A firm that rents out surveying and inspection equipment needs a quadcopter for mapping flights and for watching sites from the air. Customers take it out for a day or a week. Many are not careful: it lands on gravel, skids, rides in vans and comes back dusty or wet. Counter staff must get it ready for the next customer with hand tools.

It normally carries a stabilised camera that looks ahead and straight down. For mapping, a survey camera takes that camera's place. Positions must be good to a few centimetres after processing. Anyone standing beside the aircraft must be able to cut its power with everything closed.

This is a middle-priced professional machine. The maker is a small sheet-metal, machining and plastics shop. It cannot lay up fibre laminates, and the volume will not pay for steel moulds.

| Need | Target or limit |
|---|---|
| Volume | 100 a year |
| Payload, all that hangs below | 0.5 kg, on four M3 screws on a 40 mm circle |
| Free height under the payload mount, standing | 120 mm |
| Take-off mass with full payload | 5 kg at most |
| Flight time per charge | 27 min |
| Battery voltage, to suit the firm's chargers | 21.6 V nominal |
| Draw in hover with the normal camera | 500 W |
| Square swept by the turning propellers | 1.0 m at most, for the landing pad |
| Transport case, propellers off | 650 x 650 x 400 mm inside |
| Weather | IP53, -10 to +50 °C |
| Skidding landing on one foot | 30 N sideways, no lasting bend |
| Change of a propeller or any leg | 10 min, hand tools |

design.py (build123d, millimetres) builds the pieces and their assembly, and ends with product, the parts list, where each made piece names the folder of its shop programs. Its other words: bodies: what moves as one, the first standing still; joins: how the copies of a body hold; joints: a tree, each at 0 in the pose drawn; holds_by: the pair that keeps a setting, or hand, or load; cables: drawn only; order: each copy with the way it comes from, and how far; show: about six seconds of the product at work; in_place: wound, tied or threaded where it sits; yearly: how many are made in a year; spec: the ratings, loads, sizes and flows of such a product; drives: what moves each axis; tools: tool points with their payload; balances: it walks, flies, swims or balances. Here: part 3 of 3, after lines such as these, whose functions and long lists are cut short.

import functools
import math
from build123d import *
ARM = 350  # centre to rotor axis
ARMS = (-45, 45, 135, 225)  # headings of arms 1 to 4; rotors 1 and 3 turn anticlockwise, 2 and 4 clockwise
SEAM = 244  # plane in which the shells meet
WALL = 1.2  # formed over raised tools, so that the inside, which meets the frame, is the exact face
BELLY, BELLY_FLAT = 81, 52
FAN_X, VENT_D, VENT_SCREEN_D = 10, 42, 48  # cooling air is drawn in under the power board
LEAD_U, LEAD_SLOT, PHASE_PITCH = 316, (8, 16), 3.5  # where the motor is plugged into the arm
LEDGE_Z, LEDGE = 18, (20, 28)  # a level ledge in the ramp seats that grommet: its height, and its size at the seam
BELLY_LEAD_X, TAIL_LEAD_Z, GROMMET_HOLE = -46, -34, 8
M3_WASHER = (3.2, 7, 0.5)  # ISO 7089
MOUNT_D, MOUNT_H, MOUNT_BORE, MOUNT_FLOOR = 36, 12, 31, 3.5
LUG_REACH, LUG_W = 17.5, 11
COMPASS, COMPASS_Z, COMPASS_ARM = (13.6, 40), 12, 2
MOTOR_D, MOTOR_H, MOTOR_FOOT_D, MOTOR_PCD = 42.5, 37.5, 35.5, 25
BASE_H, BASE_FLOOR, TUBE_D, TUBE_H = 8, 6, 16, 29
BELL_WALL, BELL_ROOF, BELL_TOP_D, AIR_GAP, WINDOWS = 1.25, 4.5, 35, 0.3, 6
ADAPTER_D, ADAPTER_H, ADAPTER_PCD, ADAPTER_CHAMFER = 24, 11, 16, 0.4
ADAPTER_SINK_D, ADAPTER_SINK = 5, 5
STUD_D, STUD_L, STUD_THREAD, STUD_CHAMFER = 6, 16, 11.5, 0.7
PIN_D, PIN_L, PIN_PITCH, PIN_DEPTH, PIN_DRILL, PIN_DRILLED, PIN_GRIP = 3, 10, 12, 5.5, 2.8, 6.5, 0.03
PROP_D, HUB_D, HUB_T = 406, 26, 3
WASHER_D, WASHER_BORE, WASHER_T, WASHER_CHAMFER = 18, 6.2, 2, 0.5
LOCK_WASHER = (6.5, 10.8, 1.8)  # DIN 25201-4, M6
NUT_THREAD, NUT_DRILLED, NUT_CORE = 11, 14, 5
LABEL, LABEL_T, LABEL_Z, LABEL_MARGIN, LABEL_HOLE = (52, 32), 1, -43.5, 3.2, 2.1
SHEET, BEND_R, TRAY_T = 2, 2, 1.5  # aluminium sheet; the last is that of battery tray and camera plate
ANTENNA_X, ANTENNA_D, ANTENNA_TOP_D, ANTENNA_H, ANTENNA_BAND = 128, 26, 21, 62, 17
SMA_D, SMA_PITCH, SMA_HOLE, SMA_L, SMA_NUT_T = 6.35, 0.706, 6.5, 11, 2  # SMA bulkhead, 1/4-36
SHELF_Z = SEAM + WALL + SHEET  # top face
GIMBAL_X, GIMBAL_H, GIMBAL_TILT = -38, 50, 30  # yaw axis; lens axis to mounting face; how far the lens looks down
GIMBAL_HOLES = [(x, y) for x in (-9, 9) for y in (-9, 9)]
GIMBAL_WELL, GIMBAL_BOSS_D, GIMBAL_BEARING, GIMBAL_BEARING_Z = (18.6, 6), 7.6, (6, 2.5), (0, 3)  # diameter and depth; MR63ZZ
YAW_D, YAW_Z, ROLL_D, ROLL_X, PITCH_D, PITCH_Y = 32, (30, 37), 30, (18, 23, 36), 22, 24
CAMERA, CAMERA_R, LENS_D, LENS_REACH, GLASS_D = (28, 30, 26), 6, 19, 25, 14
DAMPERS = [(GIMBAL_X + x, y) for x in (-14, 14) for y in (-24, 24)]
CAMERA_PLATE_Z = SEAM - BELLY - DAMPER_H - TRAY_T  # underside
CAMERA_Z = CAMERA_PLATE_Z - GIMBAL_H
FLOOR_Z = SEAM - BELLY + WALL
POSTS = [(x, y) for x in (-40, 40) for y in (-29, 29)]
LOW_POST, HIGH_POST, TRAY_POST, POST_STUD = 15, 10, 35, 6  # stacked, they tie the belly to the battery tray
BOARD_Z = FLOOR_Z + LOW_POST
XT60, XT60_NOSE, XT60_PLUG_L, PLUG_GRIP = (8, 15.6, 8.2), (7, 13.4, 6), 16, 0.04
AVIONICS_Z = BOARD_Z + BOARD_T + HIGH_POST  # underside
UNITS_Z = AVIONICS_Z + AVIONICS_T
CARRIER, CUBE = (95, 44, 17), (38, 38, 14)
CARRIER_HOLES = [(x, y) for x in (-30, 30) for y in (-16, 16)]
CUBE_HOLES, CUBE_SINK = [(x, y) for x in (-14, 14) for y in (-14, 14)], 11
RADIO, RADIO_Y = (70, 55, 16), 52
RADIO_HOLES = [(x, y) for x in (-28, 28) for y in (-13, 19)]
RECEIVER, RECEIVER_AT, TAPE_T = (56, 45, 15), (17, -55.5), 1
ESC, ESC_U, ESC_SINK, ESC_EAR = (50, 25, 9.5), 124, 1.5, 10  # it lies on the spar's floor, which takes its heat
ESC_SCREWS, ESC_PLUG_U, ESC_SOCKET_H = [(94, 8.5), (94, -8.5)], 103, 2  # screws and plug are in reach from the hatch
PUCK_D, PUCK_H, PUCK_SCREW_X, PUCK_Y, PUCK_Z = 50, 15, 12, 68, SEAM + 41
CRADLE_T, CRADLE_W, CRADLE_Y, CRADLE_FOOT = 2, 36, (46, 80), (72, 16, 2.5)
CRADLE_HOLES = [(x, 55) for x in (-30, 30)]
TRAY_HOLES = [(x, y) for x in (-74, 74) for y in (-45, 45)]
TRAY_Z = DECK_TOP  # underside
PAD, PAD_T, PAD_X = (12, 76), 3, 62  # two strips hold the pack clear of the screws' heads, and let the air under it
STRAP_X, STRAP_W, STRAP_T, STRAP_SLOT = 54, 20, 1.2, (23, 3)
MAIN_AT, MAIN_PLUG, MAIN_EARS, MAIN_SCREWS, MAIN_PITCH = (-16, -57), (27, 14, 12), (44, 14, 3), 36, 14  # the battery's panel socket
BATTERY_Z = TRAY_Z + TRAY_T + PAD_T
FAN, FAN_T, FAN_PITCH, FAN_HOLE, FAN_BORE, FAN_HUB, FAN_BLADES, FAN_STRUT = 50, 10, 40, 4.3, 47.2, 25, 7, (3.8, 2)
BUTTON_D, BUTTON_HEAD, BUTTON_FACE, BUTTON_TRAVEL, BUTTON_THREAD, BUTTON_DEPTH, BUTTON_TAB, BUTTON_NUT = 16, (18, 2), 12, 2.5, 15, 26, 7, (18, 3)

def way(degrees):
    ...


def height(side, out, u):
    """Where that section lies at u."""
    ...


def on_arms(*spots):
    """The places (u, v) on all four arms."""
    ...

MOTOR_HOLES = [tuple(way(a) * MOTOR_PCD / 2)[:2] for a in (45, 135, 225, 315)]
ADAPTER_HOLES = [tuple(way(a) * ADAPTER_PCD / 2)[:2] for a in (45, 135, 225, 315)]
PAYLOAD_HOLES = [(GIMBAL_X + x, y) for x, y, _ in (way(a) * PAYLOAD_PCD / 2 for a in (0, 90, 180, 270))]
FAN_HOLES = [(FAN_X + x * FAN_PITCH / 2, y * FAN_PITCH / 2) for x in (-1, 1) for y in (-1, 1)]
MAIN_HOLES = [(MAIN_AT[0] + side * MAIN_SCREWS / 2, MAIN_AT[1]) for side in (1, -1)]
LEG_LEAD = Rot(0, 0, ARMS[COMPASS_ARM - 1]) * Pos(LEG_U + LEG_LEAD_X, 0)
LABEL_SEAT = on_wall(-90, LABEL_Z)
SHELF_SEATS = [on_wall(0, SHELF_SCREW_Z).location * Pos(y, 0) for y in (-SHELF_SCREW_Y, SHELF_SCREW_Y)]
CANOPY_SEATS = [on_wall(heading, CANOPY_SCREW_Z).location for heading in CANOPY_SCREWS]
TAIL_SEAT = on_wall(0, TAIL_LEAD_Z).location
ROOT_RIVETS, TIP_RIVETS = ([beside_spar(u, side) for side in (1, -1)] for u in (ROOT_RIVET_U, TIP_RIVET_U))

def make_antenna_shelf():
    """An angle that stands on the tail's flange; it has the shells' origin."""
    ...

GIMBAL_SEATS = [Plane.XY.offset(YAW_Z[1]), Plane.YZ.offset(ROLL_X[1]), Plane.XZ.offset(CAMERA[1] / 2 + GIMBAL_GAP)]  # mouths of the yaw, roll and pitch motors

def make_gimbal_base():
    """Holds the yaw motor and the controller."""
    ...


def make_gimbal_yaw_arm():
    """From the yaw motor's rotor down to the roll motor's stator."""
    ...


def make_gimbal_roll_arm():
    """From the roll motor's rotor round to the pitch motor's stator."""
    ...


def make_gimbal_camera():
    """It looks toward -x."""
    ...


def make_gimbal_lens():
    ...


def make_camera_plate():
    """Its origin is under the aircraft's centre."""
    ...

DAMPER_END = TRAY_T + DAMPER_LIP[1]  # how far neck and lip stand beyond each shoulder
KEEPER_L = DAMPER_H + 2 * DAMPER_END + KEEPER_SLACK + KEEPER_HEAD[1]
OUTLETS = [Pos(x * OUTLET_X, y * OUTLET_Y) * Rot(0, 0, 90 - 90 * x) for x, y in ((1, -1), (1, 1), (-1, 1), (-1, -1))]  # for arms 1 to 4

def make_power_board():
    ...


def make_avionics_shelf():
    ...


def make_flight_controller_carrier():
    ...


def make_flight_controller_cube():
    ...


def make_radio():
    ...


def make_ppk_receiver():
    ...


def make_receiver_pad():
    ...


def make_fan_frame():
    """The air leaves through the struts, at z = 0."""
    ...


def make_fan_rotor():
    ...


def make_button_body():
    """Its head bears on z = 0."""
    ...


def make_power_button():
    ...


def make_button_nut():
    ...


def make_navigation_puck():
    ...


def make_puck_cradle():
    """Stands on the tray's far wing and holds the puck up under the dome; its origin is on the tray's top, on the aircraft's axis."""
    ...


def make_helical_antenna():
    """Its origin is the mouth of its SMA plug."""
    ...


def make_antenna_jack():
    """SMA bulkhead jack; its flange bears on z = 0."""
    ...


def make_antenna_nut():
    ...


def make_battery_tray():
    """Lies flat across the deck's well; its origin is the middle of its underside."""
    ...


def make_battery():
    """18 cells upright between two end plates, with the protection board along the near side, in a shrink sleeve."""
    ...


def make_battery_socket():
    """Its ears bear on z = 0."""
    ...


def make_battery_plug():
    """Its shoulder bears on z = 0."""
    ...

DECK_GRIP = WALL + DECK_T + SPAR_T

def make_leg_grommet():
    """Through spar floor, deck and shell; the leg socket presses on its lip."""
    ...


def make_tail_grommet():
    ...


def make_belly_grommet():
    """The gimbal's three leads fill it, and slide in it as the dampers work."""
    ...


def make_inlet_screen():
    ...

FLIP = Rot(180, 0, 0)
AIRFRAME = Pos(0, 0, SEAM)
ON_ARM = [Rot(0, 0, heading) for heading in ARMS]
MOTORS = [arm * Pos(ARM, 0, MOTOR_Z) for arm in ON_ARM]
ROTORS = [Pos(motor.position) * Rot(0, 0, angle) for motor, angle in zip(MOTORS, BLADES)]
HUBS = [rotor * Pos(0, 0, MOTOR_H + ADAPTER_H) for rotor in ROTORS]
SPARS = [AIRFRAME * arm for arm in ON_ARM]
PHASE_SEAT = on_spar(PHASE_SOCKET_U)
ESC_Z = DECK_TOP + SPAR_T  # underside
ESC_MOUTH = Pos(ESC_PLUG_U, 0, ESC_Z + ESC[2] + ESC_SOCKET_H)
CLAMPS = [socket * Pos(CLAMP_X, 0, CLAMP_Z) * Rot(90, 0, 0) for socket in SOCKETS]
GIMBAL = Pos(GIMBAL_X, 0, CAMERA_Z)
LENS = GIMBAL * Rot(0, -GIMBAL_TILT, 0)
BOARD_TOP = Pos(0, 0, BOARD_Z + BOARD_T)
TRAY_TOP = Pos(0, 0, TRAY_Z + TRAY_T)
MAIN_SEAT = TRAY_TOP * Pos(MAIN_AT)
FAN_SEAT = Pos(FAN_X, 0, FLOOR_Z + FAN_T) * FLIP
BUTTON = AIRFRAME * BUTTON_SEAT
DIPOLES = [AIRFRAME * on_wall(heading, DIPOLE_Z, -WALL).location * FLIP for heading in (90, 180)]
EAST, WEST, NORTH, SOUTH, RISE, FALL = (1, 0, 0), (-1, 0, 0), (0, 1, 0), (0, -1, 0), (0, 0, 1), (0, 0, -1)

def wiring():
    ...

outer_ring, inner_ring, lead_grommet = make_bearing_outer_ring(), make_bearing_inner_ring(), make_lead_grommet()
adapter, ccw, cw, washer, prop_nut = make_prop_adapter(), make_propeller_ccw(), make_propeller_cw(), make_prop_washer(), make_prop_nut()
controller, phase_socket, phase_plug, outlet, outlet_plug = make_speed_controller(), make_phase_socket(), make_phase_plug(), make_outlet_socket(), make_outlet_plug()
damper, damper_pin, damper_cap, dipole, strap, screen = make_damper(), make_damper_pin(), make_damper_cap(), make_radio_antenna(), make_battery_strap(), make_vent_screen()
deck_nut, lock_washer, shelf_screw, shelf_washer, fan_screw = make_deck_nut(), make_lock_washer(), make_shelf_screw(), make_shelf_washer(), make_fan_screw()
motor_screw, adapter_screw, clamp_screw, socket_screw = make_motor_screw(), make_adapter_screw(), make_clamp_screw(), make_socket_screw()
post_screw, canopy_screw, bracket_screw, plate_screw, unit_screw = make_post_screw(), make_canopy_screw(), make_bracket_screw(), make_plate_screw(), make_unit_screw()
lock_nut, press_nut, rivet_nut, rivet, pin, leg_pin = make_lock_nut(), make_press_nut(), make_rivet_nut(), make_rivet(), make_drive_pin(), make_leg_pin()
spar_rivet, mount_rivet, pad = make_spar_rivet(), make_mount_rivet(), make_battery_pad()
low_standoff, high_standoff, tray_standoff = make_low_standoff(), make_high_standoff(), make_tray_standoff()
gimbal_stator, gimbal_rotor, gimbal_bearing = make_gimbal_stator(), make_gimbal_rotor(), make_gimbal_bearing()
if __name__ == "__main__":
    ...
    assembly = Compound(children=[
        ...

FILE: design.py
        *[motor * Pos(x, y, -MOUNT_FLOOR) * FLIP * motor_screw for motor in MOTORS for x, y in MOTOR_HOLES],  # Motor screw
        *[AIRFRAME * arm * Pos(LEAD_U, 0, LEDGE_Z) * lead_grommet for arm in ON_ARM],  # Lead grommet
        *[rotor * Pos(0, 0, MOTOR_H) * adapter for rotor in ROTORS],  # Prop adapter
        *[hub * Pos(x, y, -ADAPTER_SINK) * adapter_screw for hub in HUBS for x, y in ADAPTER_HOLES],  # Adapter screw
        *[hub * Pos(side * PIN_PITCH / 2, 0, -PIN_DEPTH) * pin for hub in HUBS for side in (1, -1)],  # Drive pin
        *[hub * ccw for hub in HUBS[0::2]],  # Propeller CCW
        *[hub * cw for hub in HUBS[1::2]],  # Propeller CW
        *[hub * Pos(0, 0, HUB_T) * washer for hub in HUBS],  # Prop washer
        *[hub * Pos(0, 0, HUB_T + WASHER_T) * lock_washer for hub in HUBS],  # Lock washer
        *[hub * Pos(0, 0, HUB_T + WASHER_T + LOCK_WASHER[2]) * prop_nut for hub in HUBS],  # Prop nut
        *[arm * Pos(ESC_U, 0, ESC_Z) * controller for arm in ON_ARM],  # Speed controller
        *[Pos(0, 0, ESC_Z + ESC_SINK) * spot * plate_screw for spot in on_arms(*ESC_SCREWS)],  # Plate screw
        *[arm * ESC_MOUTH * phase_plug for arm in ON_ARM],  # Phase plug
        AIRFRAME * make_antenna_shelf(),  # Antenna shelf-1
        *[AIRFRAME * seat * Pos(0, 0, SHEET) * shelf_screw for seat in SHELF_SEATS],  # Shelf screw
        *[AIRFRAME * seat * FLIP * Pos(0, 0, WALL) * shelf_washer for seat in SHELF_SEATS],  # Shelf washer
        *[AIRFRAME * seat * FLIP * Pos(0, 0, WALL + M3_WASHER[2]) * lock_nut for seat in SHELF_SEATS],  # Lock nut
        Pos(ANTENNA_X, 0, SHELF_Z - SHEET) * make_antenna_jack(),  # Antenna jack-1
        Pos(ANTENNA_X, 0, SHELF_Z) * make_antenna_nut(),  # Antenna nut-1
        Pos(ANTENNA_X, 0, SHELF_Z - SHEET + SMA_L - 6) * make_helical_antenna(),  # Helical antenna-1
        AIRFRAME * TAIL_SEAT * make_tail_grommet(),  # Tail grommet-1
        Pos(BELLY_LEAD_X, 0, FLOOR_Z) * make_belly_grommet(),  # Belly grommet-1
        Pos(0, 0, ESC_Z) * LEG_LEAD * make_leg_grommet(),  # Leg grommet-1
        *[arm * Pos(ARM, 0, SEAM + height(-1, 0, ARM)) * screen for arm in ON_ARM],  # Vent screen
        Pos(FAN_X, 0, SEAM - BELLY) * make_inlet_screen(),  # Inlet screen-1
        FAN_SEAT * make_fan_frame(),  # Fan frame-1
        FAN_SEAT * make_fan_rotor(),  # Fan rotor-1
        *[Pos(x, y, FLOOR_Z + FAN_T) * fan_screw for x, y in FAN_HOLES],  # Fan screw
        *[Pos(x, y, SEAM - BELLY) * FLIP * shelf_washer for x, y in [*FAN_HOLES, *POSTS]],  # Shelf washer
        *[Pos(x, y, SEAM - BELLY - M3_WASHER[2]) * FLIP * lock_nut for x, y in FAN_HOLES],  # Lock nut
        *[clamp * FLIP * Pos(0, 0, LUG_W / 2) * lock_nut for clamp in CLAMPS],  # Lock nut
        BUTTON * make_button_body(),  # Button body-1
        BUTTON * make_power_button(),  # Power button-1
        BUTTON * Pos(0, 0, -WALL - BUTTON_NUT[1]) * make_button_nut(),  # Button nut-1
        Pos(0, 0, CAMERA_PLATE_Z) * make_camera_plate(),  # Camera plate-1
        *[Pos(x, y, CAMERA_PLATE_Z + TRAY_T) * press_nut for x, y in PAYLOAD_HOLES],  # Press nut
        *[Pos(x, y, CAMERA_PLATE_Z + TRAY_T) * damper for x, y in DAMPERS],  # Damper
        *[Pos(x, y, SEAM - BELLY + DAMPER_END) * damper_pin for x, y in DAMPERS],  # Damper pin
        *[Pos(x, y, SEAM - BELLY + DAMPER_END - KEEPER_L) * damper_cap for x, y in DAMPERS],  # Damper cap
        GIMBAL * make_gimbal_base(),  # Gimbal base-1
        GIMBAL * make_gimbal_yaw_arm(),  # Gimbal yaw arm-1
        GIMBAL * make_gimbal_roll_arm(),  # Gimbal roll arm-1
        LENS * make_gimbal_camera(),  # Gimbal camera-1
        LENS * make_gimbal_lens(),  # Gimbal lens-1
        *[GIMBAL * seat.location * gimbal_stator for seat in GIMBAL_SEATS],  # Gimbal stator
        *[GIMBAL * seat.location * gimbal_rotor for seat in GIMBAL_SEATS],  # Gimbal rotor
        *[GIMBAL * seat.location * Pos(0, 0, z) * gimbal_bearing for seat in GIMBAL_SEATS for z in GIMBAL_BEARING_Z],  # Gimbal bearing
        *[GIMBAL * Pos(x, y, GIMBAL_H + TRAY_T) * unit_screw for x, y in GIMBAL_HOLES],  # Unit screw
        *[Pos(x, y, SEAM - BELLY - M3_WASHER[2]) * FLIP * post_screw for x, y in POSTS],  # Post screw
        *[Pos(x, y, FLOOR_Z) * low_standoff for x, y in POSTS],  # Low standoff
        Pos(0, 0, BOARD_Z) * make_power_board(),  # Power board-1
        *[BOARD_TOP * place * outlet for place in OUTLETS],  # Outlet socket
        *[BOARD_TOP * place * Pos(XT60[0], 0, XT60[2] / 2) * outlet_plug for place in OUTLETS],  # Outlet plug
        *[BOARD_TOP * Pos(x, y) * high_standoff for x, y in POSTS],  # High standoff
        Pos(0, 0, AVIONICS_Z) * make_avionics_shelf(),  # Avionics shelf-1
        *[Pos(x, y, UNITS_Z) * tray_standoff for x, y in POSTS],  # Tray standoff
        Pos(0, 0, UNITS_Z) * make_flight_controller_carrier(),  # Flight controller carrier-1
        Pos(0, 0, UNITS_Z + CARRIER[2]) * make_flight_controller_cube(),  # Flight controller cube-1
        *[Pos(x, y, UNITS_Z + CUBE_SINK) * FLIP * adapter_screw for x, y in CUBE_HOLES],  # Adapter screw
        *[Pos(x, y, AVIONICS_Z) * FLIP * unit_screw for x, y in CARRIER_HOLES],  # Unit screw
        Pos(0, RADIO_Y, UNITS_Z) * make_radio(),  # Radio-1
        *[Pos(x, RADIO_Y + y, AVIONICS_Z) * FLIP * unit_screw for x, y in RADIO_HOLES],  # Unit screw
        *[place * dipole for place in DIPOLES],  # Radio antenna
        Pos(*RECEIVER_AT, UNITS_Z) * make_receiver_pad(),  # Receiver pad-1
        Pos(*RECEIVER_AT, UNITS_Z + TAPE_T) * make_ppk_receiver(),  # PPK receiver-1
        TRAY_TOP * make_puck_cradle(),  # Puck cradle-1
        Pos(0, PUCK_Y, PUCK_Z) * make_navigation_puck(),  # Navigation puck-1
        *[Pos(side * PUCK_SCREW_X, PUCK_Y, PUCK_Z - CRADLE_T) * FLIP * unit_screw for side in (1, -1)],  # Unit screw
        Pos(0, 0, TRAY_Z) * make_battery_tray(),  # Battery tray-1
        *[TRAY_TOP * Pos(x, y) * plate_screw for x, y in [*TRAY_HOLES, *POSTS]],  # Plate screw
        *[TRAY_TOP * Pos(x, y, CRADLE_FOOT[2]) * plate_screw for x, y in CRADLE_HOLES],  # Plate screw
        MAIN_SEAT * make_battery_socket(),  # Battery socket-1
        *[Pos(x, y, TRAY_Z) * FLIP * press_nut for x, y in [*MAIN_HOLES, *CRADLE_HOLES]],  # Press nut
        *[TRAY_TOP * Pos(x, y, MAIN_EARS[2]) * bracket_screw for x, y in MAIN_HOLES],  # Bracket screw
        *[TRAY_TOP * Pos(side * PAD_X, 0) * pad for side in (1, -1)],  # Battery pad
        Pos(0, 0, BATTERY_Z) * make_battery(),  # Battery-1
        *[Pos(side * STRAP_X, 0, TRAY_Z) * strap for side in (1, -1)],  # Battery strap
        MAIN_SEAT * Pos(0, 0, MAIN_PLUG[2]) * make_battery_plug(),  # Battery plug-1
    ])


def copies(name, *numbers):
    """The names of some copies; (a, b) stands for a to b."""
    return [f"{name}-{n}" for item in numbers for n in (range(item[0], item[1] + 1) if isinstance(item, tuple) else [item])]


def put(names, direction, travel=40):
    return {"put": [names] if isinstance(names, str) else names, "from": list(direction), "travel": travel}


def tapped(d, pitch, spots, start, end):
    return [{"male": False, "d": d, "pitch": pitch, "from": [x, y, start], "to": [x, y, end]} for x, y in spots]


def stud(d, pitch, start, end):
    return [{"male": True, "d": d, "pitch": pitch, "from": [0, 0, start], "to": [0, 0, end]}]


def unit(name, finish, material, grams, **more):
    return {"bought": name, "finish": finish, "material": material, "grams": grams, **more}


def axis_of(place, sign=1):
    return Plane(place).z_dir * sign


YELLOW, CENTRE, FOUR = "#f0a802 paint", [(0, 0)], (1, 2, 3, 4)
MOTOR_NAME = "brushless outrunner motor 3515, 400 KV, 25.2 V, 30 A, shaft 5"
GIMBAL_NAME = "three-axis camera gimbal with a direct-drive brushless motor on each axis, 8 MP, 12 V 5 W"
PILOT_NAME = "flight controller with carrier board, 5 V 3 W"
FAN_NAME = "axial fan with brushless motor, 50 x 50 x 10, 12 V 1.4 W, 18 m3/h"
BUTTON_NAME = "panel push button 16 mm, latching, flush, 3 A, lit 12 V"
PHASE_NAME = "keyed three-pole {}, 2 mm gold contacts, 20 A, 30 A peak"
PROP_NAME = "carbon propeller 16 x 5.5 in, "


def motor_parts(k):
    """The fixed and the turning parts of motor k."""
    rings = (2 * k - 1, 2 * k)
    return [f"Motor base-{k}", f"Motor stator-{k}", *copies("Bearing outer ring", rings)], [f"Motor bell-{k}", f"Shaft clip-{k}", *copies("Bearing inner ring", rings)]


product = {
    "name": "Survey and surveillance quadcopter",
    "yearly": 100,
    "pieces": {
        "Upper shell": {"folder": "upper_shell", "material": "PC", "finish": YELLOW},
        "Lower shell": {"folder": "lower_shell", "material": "PC", "finish": YELLOW},
        "Canopy": {"folder": "canopy", "material": "PC", "finish": YELLOW},
        "Main deck": {"folder": "main_deck", "material": "aluminium 5052-H32", "finish": "aluminium"},
        "Top deck": {"folder": "top_deck", "material": "aluminium 5052-H32", "finish": "aluminium"},
        "Arm spar": {"folder": "arm_spar", "material": "aluminium 5052-H32", "finish": "aluminium"},
        "Spar floor": {"folder": "spar_floor", "material": "aluminium 5052-H32", "finish": "aluminium"},
        "Avionics shelf": {"folder": "avionics_shelf", "material": "phenolic laminate", "finish": "black plastic"},
        "Motor mount": {"folder": "motor_mount", "material": "aluminium 6061-T6", "finish": "aluminium"},
        "Data plate": {"folder": "data_plate", "material": "aluminium 5052-H32", "finish": "grey anodised"},
        "Antenna shelf": {"folder": "antenna_shelf", "material": "aluminium 5052-H32", "finish": YELLOW},
        "Camera plate": {"folder": "camera_plate", "material": "aluminium 5052-H32", "finish": "black anodised"},
        "Battery tray": {"folder": "battery_tray", "material": "aluminium 5052-H32", "finish": "aluminium"},
        "Battery pad": {"folder": "battery_pad", "material": "rubber EPDM", "finish": "black rubber"},
        "Receiver pad": {"folder": "receiver_pad", "material": "foam", "finish": "grey foam"},
        "Leg socket": {"folder": "leg_socket", "material": "aluminium 6061-T6", "finish": YELLOW},
        "Puck cradle": {"folder": "puck_cradle", "material": "ASA", "finish": "black plastic"},
        "Leg": {"folder": "leg", "material": "aluminium 6061-T6", "finish": "black anodised"},
        "Prop adapter": {"folder": "prop_adapter", "material": "aluminium 7075-T6", "finish": "black anodised",
                         "threads": stud(STUD_D, 1, ADAPTER_H + STUD_L, ADAPTER_H + STUD_L - STUD_THREAD)},
        "Prop washer": {"folder": "prop_washer", "material": "aluminium 6061-T6", "finish": "black anodised"},
        "Prop nut": {"folder": "prop_nut", "material": "aluminium 6061-T6", "finish": "black anodised", "threads": tapped(STUD_D, 1, CENTRE, 0, NUT_THREAD)},
        "Power board": {"folder": "power_board", "material": "FR4", "finish": "green plastic"},
        "Motor base": unit(MOTOR_NAME, "black anodised", "aluminium", 25, threads=tapped(3, 0.5, MOTOR_HOLES, 0, BASE_FLOOR - 1)),
        "Motor stator": unit(MOTOR_NAME, "copper", "copper on silicon steel", 68),
        "Motor bell": unit(MOTOR_NAME, "black anodised", "aluminium and steel", 58, threads=tapped(2.5, 0.45, ADAPTER_HOLES, MOTOR_H, MOTOR_H - BELL_ROOF)),
        "Bearing outer ring": unit(MOTOR_NAME, "steel", "bearing steel", 1.6),
        "Bearing inner ring": unit(MOTOR_NAME, "steel", "bearing steel", 0.8),
        "Shaft clip": unit(MOTOR_NAME, "blackened steel", "spring steel", 0.2),
        "Propeller CCW": unit(PROP_NAME + "anticlockwise", "#2b2b2e plastic", "carbon-epoxy", 27),
        "Propeller CW": unit(PROP_NAME + "clockwise", "#2b2b2e plastic", "carbon-epoxy", 27),
        "Speed controller": unit("brushless speed controller 35 A, 3 to 6 cells, with current limit, heat spreader and three-pole socket", "#23262b plastic", "circuit board on aluminium", 26),
        "Phase socket": unit(PHASE_NAME.format("right-angle socket"), "black plastic", "PA6", 1.2),
        "Phase plug": unit(PHASE_NAME.format("plug"), "black plastic", "PA6", 1.2),
        "Fan frame": unit(FAN_NAME, "black plastic", "pbt, glass-filled", 13.9),
        "Fan rotor": unit(FAN_NAME, "dark grey plastic", "pbt, glass-filled, on a steel ring magnet", 9.6),
        "Button body": unit(BUTTON_NAME, "stainless steel", "stainless steel 304", 13.7, threads=stud(BUTTON_D, 1, 0, -BUTTON_THREAD)),
        "Power button": unit(BUTTON_NAME, "stainless steel", "stainless steel 304", 2.3),
        "Button nut": unit("panel nut M16 x 1, 18 across flats", "nickel", "nickel brass", 2.4, threads=tapped(BUTTON_D, 1, CENTRE, 0, BUTTON_NUT[1])),
        "Gimbal base": unit(GIMBAL_NAME, "black anodised", "aluminium", 21.5, threads=tapped(2.5, 0.45, GIMBAL_HOLES, GIMBAL_H, GIMBAL_H - 5.5)),
        "Gimbal yaw arm": unit(GIMBAL_NAME, "black anodised", "aluminium", 18),
        "Gimbal roll arm": unit(GIMBAL_NAME, "black anodised", "aluminium", 12),
        "Gimbal camera": unit(GIMBAL_NAME, "black anodised", "aluminium", 28),
        "Gimbal lens": unit(GIMBAL_NAME, "#18202e plastic", "glass", 0.5),
        "Gimbal stator": unit(GIMBAL_NAME, "copper", "copper on silicon steel", 2.5),
        "Gimbal rotor": unit(GIMBAL_NAME, "steel", "steel with magnets", 2),
        "Gimbal bearing": unit(GIMBAL_NAME, "steel", "bearing steel", 0.25),
        "Damper": unit("hollow silicone gimbal damping ball 14 x 15, for 7 mm holes, 0.6 N/mm, 150 g", "black rubber", "silicone", 1.2),
        "Damper pin": unit("anti-drop pin 2.5 x 27 for damping balls", "black plastic", "pa66", 0.2),
        "Damper cap": unit("push-on cap for a 2.5 anti-drop pin", "black plastic", "pa66", 0.1),
        "Flight controller carrier": unit(PILOT_NAME, "black plastic", "ABS with brass inserts", 41, threads=tapped(2.5, 0.45, CARRIER_HOLES, 0, 5)),
        "Flight controller cube": unit(PILOT_NAME, "orange anodised", "aluminium", 32, threads=tapped(2.5, 0.45, CUBE_HOLES, 0, 5)),
        "Radio": unit("5.8 GHz control and video air unit, 12 V 4 W", "grey anodised", "aluminium", 95, threads=tapped(2.5, 0.45, RADIO_HOLES, 0, 5)),
        "Radio antenna": unit("self-adhesive 5.8 GHz dipole antenna", "black plastic", "polyimide", 1.5),
        "PPK receiver": unit("dual-band GNSS PPK receiver, 5 V 1 W", "#3a3d42 plastic", "PC", 35),
        "Navigation puck": unit("GNSS receiver with patch antenna, CAN, 5 V 0.5 W", "black plastic", "ABS with brass inserts", 33, threads=tapped(2.5, 0.45, [(-PUCK_SCREW_X, 0), (PUCK_SCREW_X, 0)], 0, 5)),
        "Compass": unit("three-axis compass, CAN, 5 V 0.2 W, potted for a 14 mm tube", "black plastic", "ABS", 7),
        "Compass jack": unit("round in-line socket 7 x 12, four-pole", "black plastic", "PA6", 1),
        "Compass plug": unit("round in-line plug, four-pole, in a foam sleeve for a 14 mm tube", "black foam", "PA6 in a foam sleeve", 1.2),
        "Helical antenna": unit("dual-band helical GNSS antenna, SMA", "black plastic", "PC", 25, threads=tapped(SMA_D, SMA_PITCH, CENTRE, 0, 6)),
        "Antenna jack": unit("SMA bulkhead jack for RG316", "brass", "brass", 3.5, threads=stud(SMA_D, SMA_PITCH, SMA_L, 0)),
        "Antenna nut": unit("SMA panel nut 1/4-36", "brass", "brass", 0.4, threads=tapped(SMA_D, SMA_PITCH, CENTRE, 0, SMA_NUT_T)),
        "Battery": unit("lithium-ion battery pack 6S3P 21700, 21.6 V 15 Ah, 90 A, with protection board and thermistor", "#2456a8 plastic", "cells in a PVC sleeve", 1320),
        "Battery strap": unit("hook-and-loop strap 20 x 400", "black fabric", "nylon webbing", 7, flexible=True),
        "Battery socket": unit("AS150U panel connector, 70 A, 140 A peak", "black plastic", "PA6", 17),
        "Battery plug": unit("AS150U anti-spark plug, 70 A, 140 A peak", "black plastic", "PA6", 16),
        "Outlet socket": unit("XT60PW-F board connector, 30 A, 60 A peak", "yellow plastic", "PA6 with brass pins", 3.5),
        "Outlet plug": unit("XT60-M plug, 30 A, 60 A peak", "yellow plastic", "PA6", 3.3),
        "Canopy gasket": unit("self-adhesive soft polyurethane foam strip 4 x 3, 6 kPa at a third's squeeze", "black foam", "foam", 1),
        "Lead grommet": unit("oval grommet 16 x 8 for a three-pole plug, 1 to 1.5 mm panel", "black rubber", "rubber", 0.3),
        "Tail grommet": unit("slit grommet for an 8 mm hole, bore 2.5, 1 to 1.5 mm panel", "black rubber", "rubber", 0.3),
        "Belly grommet": unit("slit grommet for an 8 mm hole, bore 4.5, 1 to 1.5 mm panel", "black rubber", "rubber", 0.3),
        "Leg grommet": unit("slit grommet for an 8 mm hole, bore 2, 3 mm panel", "black rubber", "rubber", 0.3),
        "Foot": unit("round rubber ferrule for 16 mm tube", "white plastic", "rubber", 2),
        "Vent screen": unit("self-adhesive vent screen 38, water-repellent polyester mesh", "black fabric", "fabric", 0.1),
        "Inlet screen": unit("self-adhesive dust screen 48, stainless steel mesh", "blackened steel", "stainless steel", 0.5),
        "Rivet nut": unit("closed-end steel rivet nut M3, grip 0.5 to 2, as set", "zinc steel", "zinc steel", 0.9, set=True, threads=tapped(3, 0.5, CENTRE, -WALL - 1, -8.5)),
        "Low standoff": unit("hexagon standoff M3 x 15 + 6, male-female, 5.5 across flats, aluminium", "aluminium", "aluminium", 1,
                             threads=tapped(3, 0.5, CENTRE, 0, POST_STUD + 1) + stud(3, 0.5, LOW_POST + POST_STUD, LOW_POST)),
        "High standoff": unit("hexagon standoff M3 x 10 + 6, male-female, 5.5 across flats, aluminium", "aluminium", "aluminium", 0.7,
                              threads=tapped(3, 0.5, CENTRE, 0, POST_STUD + 1) + stud(3, 0.5, HIGH_POST + POST_STUD, HIGH_POST)),
        "Tray standoff": unit("hexagon standoff M3 x 35, female-female, 5.5 across flats, aluminium", "aluminium", "aluminium", 2.2,
                              threads=tapped(3, 0.5, CENTRE, 0, POST_STUD + 1) + tapped(3, 0.5, CENTRE, TRAY_POST, TRAY_POST - POST_STUD - 1)),
        "Deck nut": unit("knurled steel rivet nut M3, flat head, grip 2 to 3.5, as set", "zinc steel", "zinc steel", 0.9, set=True, threads=tapped(3, 0.5, CENTRE, -DECK_GRIP - 1, -8.5)),
        "Spar rivet": unit("blind rivet 2.4 x 4, dome, aluminium, grip 0.5 to 2, as set", "aluminium", "aluminium", 0.15, set=True),
        "Mount rivet": unit("blind rivet 2.4 x 6, dome, aluminium, grip 2 to 4, as set", "aluminium", "aluminium", 0.18, set=True),
        "Lock washer": unit("wedge-lock washer pair M6, 6.5 x 10.8 x 1.8", "zinc steel", "hardened steel", 0.7),
        "Motor screw": {"bought": "ISO4762 M3x8"},
        "Adapter screw": {"bought": "ISO4762 M2.5x10"},
        "Clamp screw": {"bought": "ISO7380 M3x16", "finish": "stainless steel"},
        "Fan screw": {"bought": "ISO7380 M3x16", "finish": "stainless steel"},
        "Socket screw": {"bought": "ISO7380 M3x10", "finish": "stainless steel"},
        "Post screw": {"bought": "ISO7380 M3x8", "finish": "stainless steel"},
        "Canopy screw": {"bought": "ISO7380 M3x10", "finish": "blackened steel"},
        "Shelf screw": {"bought": "ISO7380 M3x10", "finish": "stainless steel"},
        "Shelf washer": {"bought": "ISO7089 M3", "finish": "stainless steel"},
        "Bracket screw": {"bought": "ISO7380 M3x8", "finish": "stainless steel"},
        "Plate screw": {"bought": "ISO7380 M3x6", "finish": "stainless steel"},
        "Unit screw": {"bought": "ISO7380 M2.5x6"},
        "Lock nut": {"bought": "ISO10511 M3", "finish": "stainless steel"},
        "Press nut": {"bought": "CLINCH M3"},
        "Rivet": {"bought": f"RIVET 2x{LABEL_T + WALL:g}", "finish": "aluminium"},
        "Drive pin": {"bought": "ISO2338 3x10"},
        "Leg pin": {"bought": "ISO2338 3x6"},
    },
    "bodies": {
        "airframe": ["Lower shell-1"],
        **{f"rotor {k}": [*motor_parts(k)[1], f"Prop adapter-{k}", *copies("Adapter screw", (4 * k - 3, 4 * k)), *copies("Drive pin", (2 * k - 1, 2 * k)),
                          f"Propeller {'CCW' if k % 2 else 'CW'}-{(k + 1) // 2}", f"Prop washer-{k}", f"Lock washer-{k}", f"Prop nut-{k}"] for k in FOUR},
        "yaw arm": ["Gimbal yaw arm-1", "Gimbal rotor-1", "Gimbal stator-2", *copies("Gimbal bearing", 3, 4)],
        "roll arm": ["Gimbal roll arm-1", "Gimbal rotor-2", "Gimbal stator-3", *copies("Gimbal bearing", 5, 6)],
        "camera": ["Gimbal camera-1", "Gimbal rotor-3", "Gimbal lens-1"],
        "fan": ["Fan rotor-1"],
        "button": ["Power button-1"],
    },
    "joins": [
        # Metal is bonded to metal with toughened epoxy; the shells are bonded with elastic polyurethane, whose bead also fills the groove inside the seam
        ["Upper shell-1", "Lower shell-1", "glue"],
        ["Main deck-1", "Lower shell-1", "glue"],
        ["Top deck-1", "Upper shell-1", "glue"],
        *[[f"Spar floor-{k}", other, "glue"] for k in FOUR for other in ("Main deck-1", f"Arm spar-{k}")],
        *[[f"Arm spar-{k}", other, "glue"] for k in FOUR for other in ("Top deck-1", f"Motor mount-{k}", f"Phase socket-{k}")],
        *[[f"Motor mount-{k}", "Upper shell-1", "glue"] for k in FOUR],  # all round its boss, which seals the pad
        ["Canopy gasket-1", "Upper shell-1", "glue"],
        ["Compass-1", f"Leg-{COMPASS_ARM}", "glue"],
        ["Compass plug-1", f"Leg-{COMPASS_ARM}", "press"],  # by its foam sleeve
        ["Compass jack-1", "Compass plug-1", "press"],  # held by its sprung contacts, and pulled off by hand
        *[[name, "Battery tray-1", "glue"] for name in copies("Battery pad", 1, 2)],
        ["Receiver pad-1", "Avionics shelf-1", "glue"],
        ["PPK receiver-1", "Receiver pad-1", "glue"],
        *[[name, "Lower shell-1", "glue"] for name in copies("Radio antenna", 1, 2)],
        *[[name, "Main deck-1", "crimp"] for name in copies("Deck nut", (1, 16))],
        *[[name, sheet, "press"] for sheet, numbers in (("Main deck-1", (1, 12)), ("Camera plate-1", (13, 16)), ("Battery tray-1", (17, 20))) for name in copies("Press nut", numbers)],
        *[[name, "Upper shell-1", "crimp"] for name in copies("Rivet nut", 1, 2)],
        *[[f"Leg pin-{k}", f"Leg socket-{k}", "press"] for k in FOUR],
        *[[f"Leg-{k}", f"Leg socket-{k}", "clamp"] for k in FOUR],
        *[[f"Foot-{k}", f"Leg-{k}", "press"] for k in FOUR],
        *[[f"Drive pin-{n}", f"Prop adapter-{(n + 1) // 2}", "press"] for n in range(1, 9)],
        *[[f"Damper-{k}", plate, "snap"] for k in FOUR for plate in ("Camera plate-1", "Lower shell-1")],
        *[[f"Damper pin-{k}", f"{other}-{k}", "press"] for k in FOUR for other in ("Damper", "Damper cap")],
        *[[name, held, "tie"] for name in copies("Battery strap", 1, 2) for held in ("Battery tray-1", "Battery-1")],  # drawn through a buckle and closed by hook and loop
        *[[f"Outlet socket-{k}", "Power board-1", "solder"] for k in FOUR],
        *[[f"Outlet plug-{k}", f"Outlet socket-{k}", "press"] for k in FOUR],  # held by their sprung contacts, and pulled off by hand
        *[[f"Phase plug-{k + n}", f"{other}-{k}", "press"] for k in FOUR for n, other in ((0, "Phase socket"), (4, "Speed controller"))],  # held by their sprung contacts, and pulled off by hand
        ["Battery plug-1", "Battery socket-1", "press"],  # held by its sprung contacts, and pulled off by hand
        *[[name, "Upper shell-1", "snap"] for name in copies("Lead grommet", (1, 4))],
        *[[name, "Lower shell-1", "snap"] for name in ("Tail grommet-1", "Belly grommet-1")],
        ["Leg grommet-1", f"Spar floor-{COMPASS_ARM}", "snap"],
        *[[name, "Lower shell-1", "glue"] for name in [*copies("Vent screen", (1, 4)), "Inlet screen-1"]],  # self-adhesive; peeled off and renewed when a motor is changed
    ],
    "joints": [
        *[{"name": f"rotor {k}", "type": "hinge", "on": "airframe", "moves": f"rotor {k}", "at": list(motor.position), "axis": [0, 0, 1 if k % 2 else -1]} for k, motor in zip(FOUR, MOTORS)],
        {"name": "gimbal yaw", "type": "hinge", "on": "airframe", "moves": "yaw arm", "at": [GIMBAL_X, 0, CAMERA_Z + YAW_Z[1]], "axis": [0, 0, 1], "range": [-135, 135]},
        {"name": "gimbal roll", "type": "hinge", "on": "yaw arm", "moves": "roll arm", "at": [GIMBAL_X + ROLL_X[1], 0, CAMERA_Z], "axis": [1, 0, 0], "range": [-30, 30]},
        {"name": "gimbal pitch", "type": "hinge", "on": "roll arm", "moves": "camera", "at": [GIMBAL_X, -CAMERA[1] / 2, CAMERA_Z], "axis": [0, 1, 0], "range": [GIMBAL_TILT - 90, GIMBAL_TILT + 25]},
        {"name": "fan", "type": "hinge", "on": "airframe", "moves": "fan", "at": list(FAN_SEAT.position), "axis": [0, 0, -1]},
        {"name": "power", "type": "slide", "on": "airframe", "moves": "button", "at": list(BUTTON.position), "axis": list(axis_of(BUTTON, -1)), "range": [0, BUTTON_TRAVEL],
         "holds_by": ["Power button-1", "Button body-1"]},
    ],
    "drives": [  # the gimbal's torques and speeds, and the fan's torque, are estimates
        *[{"joint": f"rotor {k}", "by": [f"Motor stator-{k}", f"Motor bell-{k}"], "rated": 0.4, "peak": 0.45, "speed": 5600 * 6} for k in FOUR],  # 0.024 N m an ampere
        {"joint": "gimbal yaw", "by": ["Gimbal stator-1", "Gimbal rotor-1"], "rated": 0.004, "peak": 0.008, "speed": 90},
        {"joint": "gimbal roll", "by": ["Gimbal stator-2", "Gimbal rotor-2"], "rated": 0.004, "peak": 0.008, "speed": 90},
        {"joint": "gimbal pitch", "by": ["Gimbal stator-3", "Gimbal rotor-3"], "rated": 0.004, "peak": 0.008, "speed": 90},
        {"joint": "fan", "by": ["Fan frame-1", "Fan rotor-1"], "rated": 0.0006, "peak": 0.001, "speed": 5000 * 6},
    ],
    "tools": [{"on": "Camera plate-1", "at": [GIMBAL_X, 0, CAMERA_PLATE_Z], "payload_kg": 0.5}],  # all that hangs on the plate: the gimbal, or a survey camera in its place
    "balances": True,

    # Battery, 21.6 V (25.2 full), 22 A in hover and 78 A at most: AS150U plug and socket, 10 AWG, then on the power board eight P-channel switches and the shunt.
    # Power button, outside in the nose: by a four-core lead it pulls the switches' gates down, and its ring lights from 12 V. It is the stop: released, it cuts every rail and drive.
    # Rotors 1 to 4: XT60 outlet, 16 AWG pair, 35 A speed controller with its current limit set to 19 A (0.45 N m), and three 18 AWG phases with a keyed plug at the controller
    # and another at the motor. Throttle by a signal lead from the flight controller; no encoders, no brakes.
    # 5 V, 3 A regulator: the flight controller, by a six-core lead that also carries the voltage and current signals. It feeds puck and compass (CAN) and the PPK receiver (UART).
    # 12 V, 2 A regulator: radio, gimbal and fan, each by a two-core lead. The gimbal drives its three motors and reads their angle sensors through a flexible circuit of its own.
    # Gimbal control runs to the flight controller and video to the radio; the radio's control lead runs to the flight controller. Coaxial leads serve the three antennas.
    # The fan blows past board, radio and battery; the air leaves through the spars, over the speed controllers, and out under the motors.
    "cables": wiring(),
    "order": [
        {"put": ["Lower shell-1"]},
        put("Data plate-1", LABEL_SEAT.z_dir),
        put(copies("Rivet", (1, 4)), LABEL_SEAT.z_dir),
        put("Tail grommet-1", axis_of(TAIL_SEAT)),
        put("Belly grommet-1", FALL),
        *[put(f"Radio antenna-{k}", axis_of(place), 20) for k, place in zip((1, 2), DIPOLES)],
        put(["Button body-1", "Power button-1"], axis_of(BUTTON)),
        put("Button nut-1", axis_of(BUTTON, -1)),
        {"group": "deck", "steps": [{"put": ["Main deck-1"]}, put(copies("Press nut", (1, 12)), FALL, 10)]},
        put("@deck", RISE),
        *[{"group": f"spar {k}", "steps": [  # the phase harness is laid in the floor before the box is closed
            {"put": [f"Spar floor-{k}"]},
            put(f"Arm spar-{k}", RISE),
            *[put(f"Spar rivet-{2 * k - 1 + n}", axis_of(place * seat), 10) for n, seat in enumerate(ROOT_RIVETS)],
            put(f"Phase socket-{k}", axis_of(place * PHASE_SEAT), 10),
            put(f"Motor mount-{k}", RISE),
            *[put(f"Mount rivet-{2 * k - 1 + n}", axis_of(place * seat), 10) for n, seat in enumerate(TIP_RIVETS)]]} for k, place in zip(FOUR, SPARS)],
        *[put(f"@spar {k}", RISE) for k in FOUR],
        put(copies("Deck nut", (1, 16)), FALL, 20),
        put("Top deck-1", RISE),
        *[put(copies("Spar rivet", 7 + 2 * k, 8 + 2 * k), axis_of(place * PHASE_SEAT), 10) for k, place in zip(FOUR, SPARS)],
        {"group": "top", "steps": [
            {"put": ["Upper shell-1"]},
            put(copies("Lead grommet", (1, 4)), RISE, 20),
            *[put(f"Rivet nut-{k}", axis_of(seat), 20) for k, seat in enumerate(CANOPY_SEATS, 1)],
            put("Antenna shelf-1", EAST),
            put(copies("Shelf screw", 1, 2), axis_of(SHELF_SEATS[0]), 20),
            put(copies("Shelf washer", 1, 2), axis_of(SHELF_SEATS[0], -1), 20),
            put(copies("Lock nut", 1, 2), axis_of(SHELF_SEATS[0], -1), 20)]},
        put("@top", RISE, 60),
        *[{"group": f"socket {k}", "steps": [{"put": [f"Leg socket-{k}"]}, put(f"Leg pin-{k}", RISE, 20)]} for k in FOUR],
        {"group": "compass plug", "steps": [{"put": ["Compass plug-1"]}, put("Compass jack-1", FALL, 20)]},
        {"group": "compass leg", "steps": [{"put": [f"Leg-{COMPASS_ARM}"]}, put("Compass-1", FALL, 60), put("@compass plug", RISE, 60)]},
        put("Leg grommet-1", FALL, 20),  # it is slipped round the compass's lead once the plug has passed socket and hull
        *[put(f"@socket {k}", FALL) for k in FOUR],
        put(copies("Socket screw", (1, 16)), FALL),
        put([f"Leg-{k}" for k in FOUR if k != COMPASS_ARM], FALL),
        put("@compass leg", FALL),  # the plug is joined below the socket, and the coil under it closes up as the leg rises
        *[put(f"Clamp screw-{k}", axis_of(clamp), 20) for k, clamp in zip(FOUR, CLAMPS)],
        *[put(f"Lock nut-{k + 6}", axis_of(clamp, -1), 10) for k, clamp in zip(FOUR, CLAMPS)],
        put(copies("Foot", (1, 4)), FALL, 20),
        *[put(sum(motor_parts(k), []), RISE) for k in FOUR],
        put(copies("Motor screw", (1, 16)), FALL, 50),
        *[put(f"Phase plug-{k}", axis_of(place * PHASE_SEAT), 20) for k, place in zip(FOUR, SPARS)],
        put([*copies("Vent screen", (1, 4)), "Inlet screen-1"], FALL, 10),
        *[{"put": [f"Speed controller-{k}"], "path": [[0, 0, 1], list(way(heading) * -80), [0, 0, 110]]} for k, heading in zip(FOUR, ARMS)],  # through the hatch
        put(copies("Plate screw", (1, 8)), RISE, 100),
        *[{"put": [f"Phase plug-{k + 4}"], "path": [[0, 0, 5], list(way(heading) * -20), [0, 0, 90]]} for k, heading in zip(FOUR, ARMS)],
        put(["Fan frame-1", "Fan rotor-1"], RISE, 160),
        put(copies("Fan screw", (1, 4)), RISE, 160),
        put(copies("Shelf washer", (3, 10)), FALL, 20),
        put(copies("Lock nut", (3, 6)), FALL, 20),
        put(copies("Post screw", (1, 4)), FALL, 20),
        put(copies("Low standoff", (1, 4)), RISE, 160),
        {"group": "gimbal", "steps": [
            {"put": ["Camera plate-1"]},
            put(copies("Press nut", (13, 16)), RISE, 10),
            put(copies("Damper", (1, 4)), RISE, 20),
            put(["Gimbal base-1", "Gimbal yaw arm-1", "Gimbal roll arm-1", "Gimbal camera-1", "Gimbal lens-1",
                 *copies("Gimbal stator", (1, 3)), *copies("Gimbal rotor", (1, 3)), *copies("Gimbal bearing", (1, 6))], FALL, 20),
            put(copies("Unit screw", (1, 4)), RISE, 30)]},
        put("@gimbal", FALL),
        put(copies("Damper pin", (1, 4)), RISE, 160),
        put(copies("Damper cap", (1, 4)), FALL, 4),
        {"group": "power", "steps": [{"put": ["Power board-1"]}, put(copies("Outlet socket", (1, 4)), RISE, 10)]},
        put("@power", RISE, 160),
        *[{"put": copies("Outlet plug", pair), "path": [[side * 8, 0, 0], [0, 0, 15], [side * -12, 0, 0], [0, 0, 130]]} for pair, side in (((1, 2), 1), ((3, 4), -1))],
        put(copies("High standoff", (1, 4)), RISE, 150),
        {"group": "pilot", "steps": [{"put": ["Flight controller carrier-1"]}, put("Flight controller cube-1", RISE, 10), put(copies("Adapter screw", (17, 20)), FALL, 25)]},
        {"group": "avionics", "steps": [
            {"put": ["Avionics shelf-1"]},
            put("@pilot", RISE),
            put("Radio-1", RISE),
            put(copies("Unit screw", (5, 12)), FALL, 20),
            put("Receiver pad-1", RISE),
            put("PPK receiver-1", RISE)]},
        put("@avionics", RISE, 150),
        put(copies("Tray standoff", (1, 4)), RISE, 140),
        put("Antenna jack-1", FALL, 20),
        put("Antenna nut-1", RISE, 20),
        {"group": "tray", "steps": [{"put": ["Battery tray-1"]}, put(copies("Press nut", (17, 20)), FALL, 10), put(copies("Battery pad", 1, 2), RISE)]},
        put("@tray", RISE, 110),
        put(copies("Plate screw", (9, 16)), RISE, 100),
        {"put": ["Battery socket-1"], "path": [[0, 0, 12], [0, -16, 0], [0, 0, 100]]},  # it came in with the power board, and is lifted over the wing's edge on its leads
        put(copies("Bracket screw", 1, 2), RISE, 100),
        {"group": "puck", "steps": [{"put": ["Puck cradle-1"]}, put("Navigation puck-1", RISE, 25), put(copies("Unit screw", 13, 14), FALL, 20)]},
        {"put": ["@puck"], "path": [[0, -11, 4], [0, 0, 100]]},
        put(copies("Plate screw", 17, 18), RISE, 100),
        put("Battery-1", RISE, 100),
        {"put": copies("Battery strap", 1, 2), "in_place": "tied"},
        put("Battery plug-1", RISE, 100),
        put("Canopy gasket-1", RISE),
        put("Canopy-1", RISE, 60),
        *[put(f"Canopy screw-{k}", axis_of(seat), 20) for k, seat in enumerate(CANOPY_SEATS, 1)],
        put("Helical antenna-1", RISE, 20),
        *[{"group": f"hub {k}", "steps": [{"put": [f"Prop adapter-{k}"]}, put(copies("Drive pin", (2 * k - 1, 2 * k)), RISE, 20)]} for k in FOUR],
        *[put(f"@hub {k}", RISE, 20) for k in FOUR],
        put(copies("Adapter screw", (1, 16)), RISE, 30),
        put([*copies("Propeller CCW", 1, 2), *copies("Propeller CW", 1, 2)], RISE, 20),
        put(copies("Prop washer", (1, 4)), RISE, 20),
        put(copies("Lock washer", (1, 4)), RISE, 20),
        put(copies("Prop nut", (1, 4)), RISE, 20),
    ],
    "show": [
        {"move": {"power": BUTTON_TRAVEL}, "seconds": 0.3},
        {"move": {**{f"rotor {k}": 480 for k in FOUR}, "fan": 900, "gimbal pitch": GIMBAL_TILT}, "seconds": 1.5},
        {"move": {**{f"rotor {k}": 1500 for k in FOUR}, "fan": 2100, "gimbal yaw": 100, "gimbal roll": 20, "gimbal pitch": 0}, "seconds": 1.5, "steady": True},
        {"move": {**{f"rotor {k}": 2850 for k in FOUR}, "fan": 3700, "gimbal yaw": -60, "gimbal roll": -20, "gimbal pitch": GIMBAL_TILT - 90}, "seconds": 2, "steady": True},
        {"move": {**{f"rotor {k}": 3600 for k in FOUR}, "fan": 4680, "gimbal yaw": 0, "gimbal roll": 0, "gimbal pitch": 0}, "seconds": 1.1, "steady": True},
    ],
    "spec": {
        "grams": 4100,
        "volts": 21.6, "watts": 500, "run_hours": 0.45, "ip": 53,
        "loads": [{"on": f"Motor base-{k}", "newtons": 23, "way": [0, 0, 1]} for k in FOUR],  # full thrust
    },
}
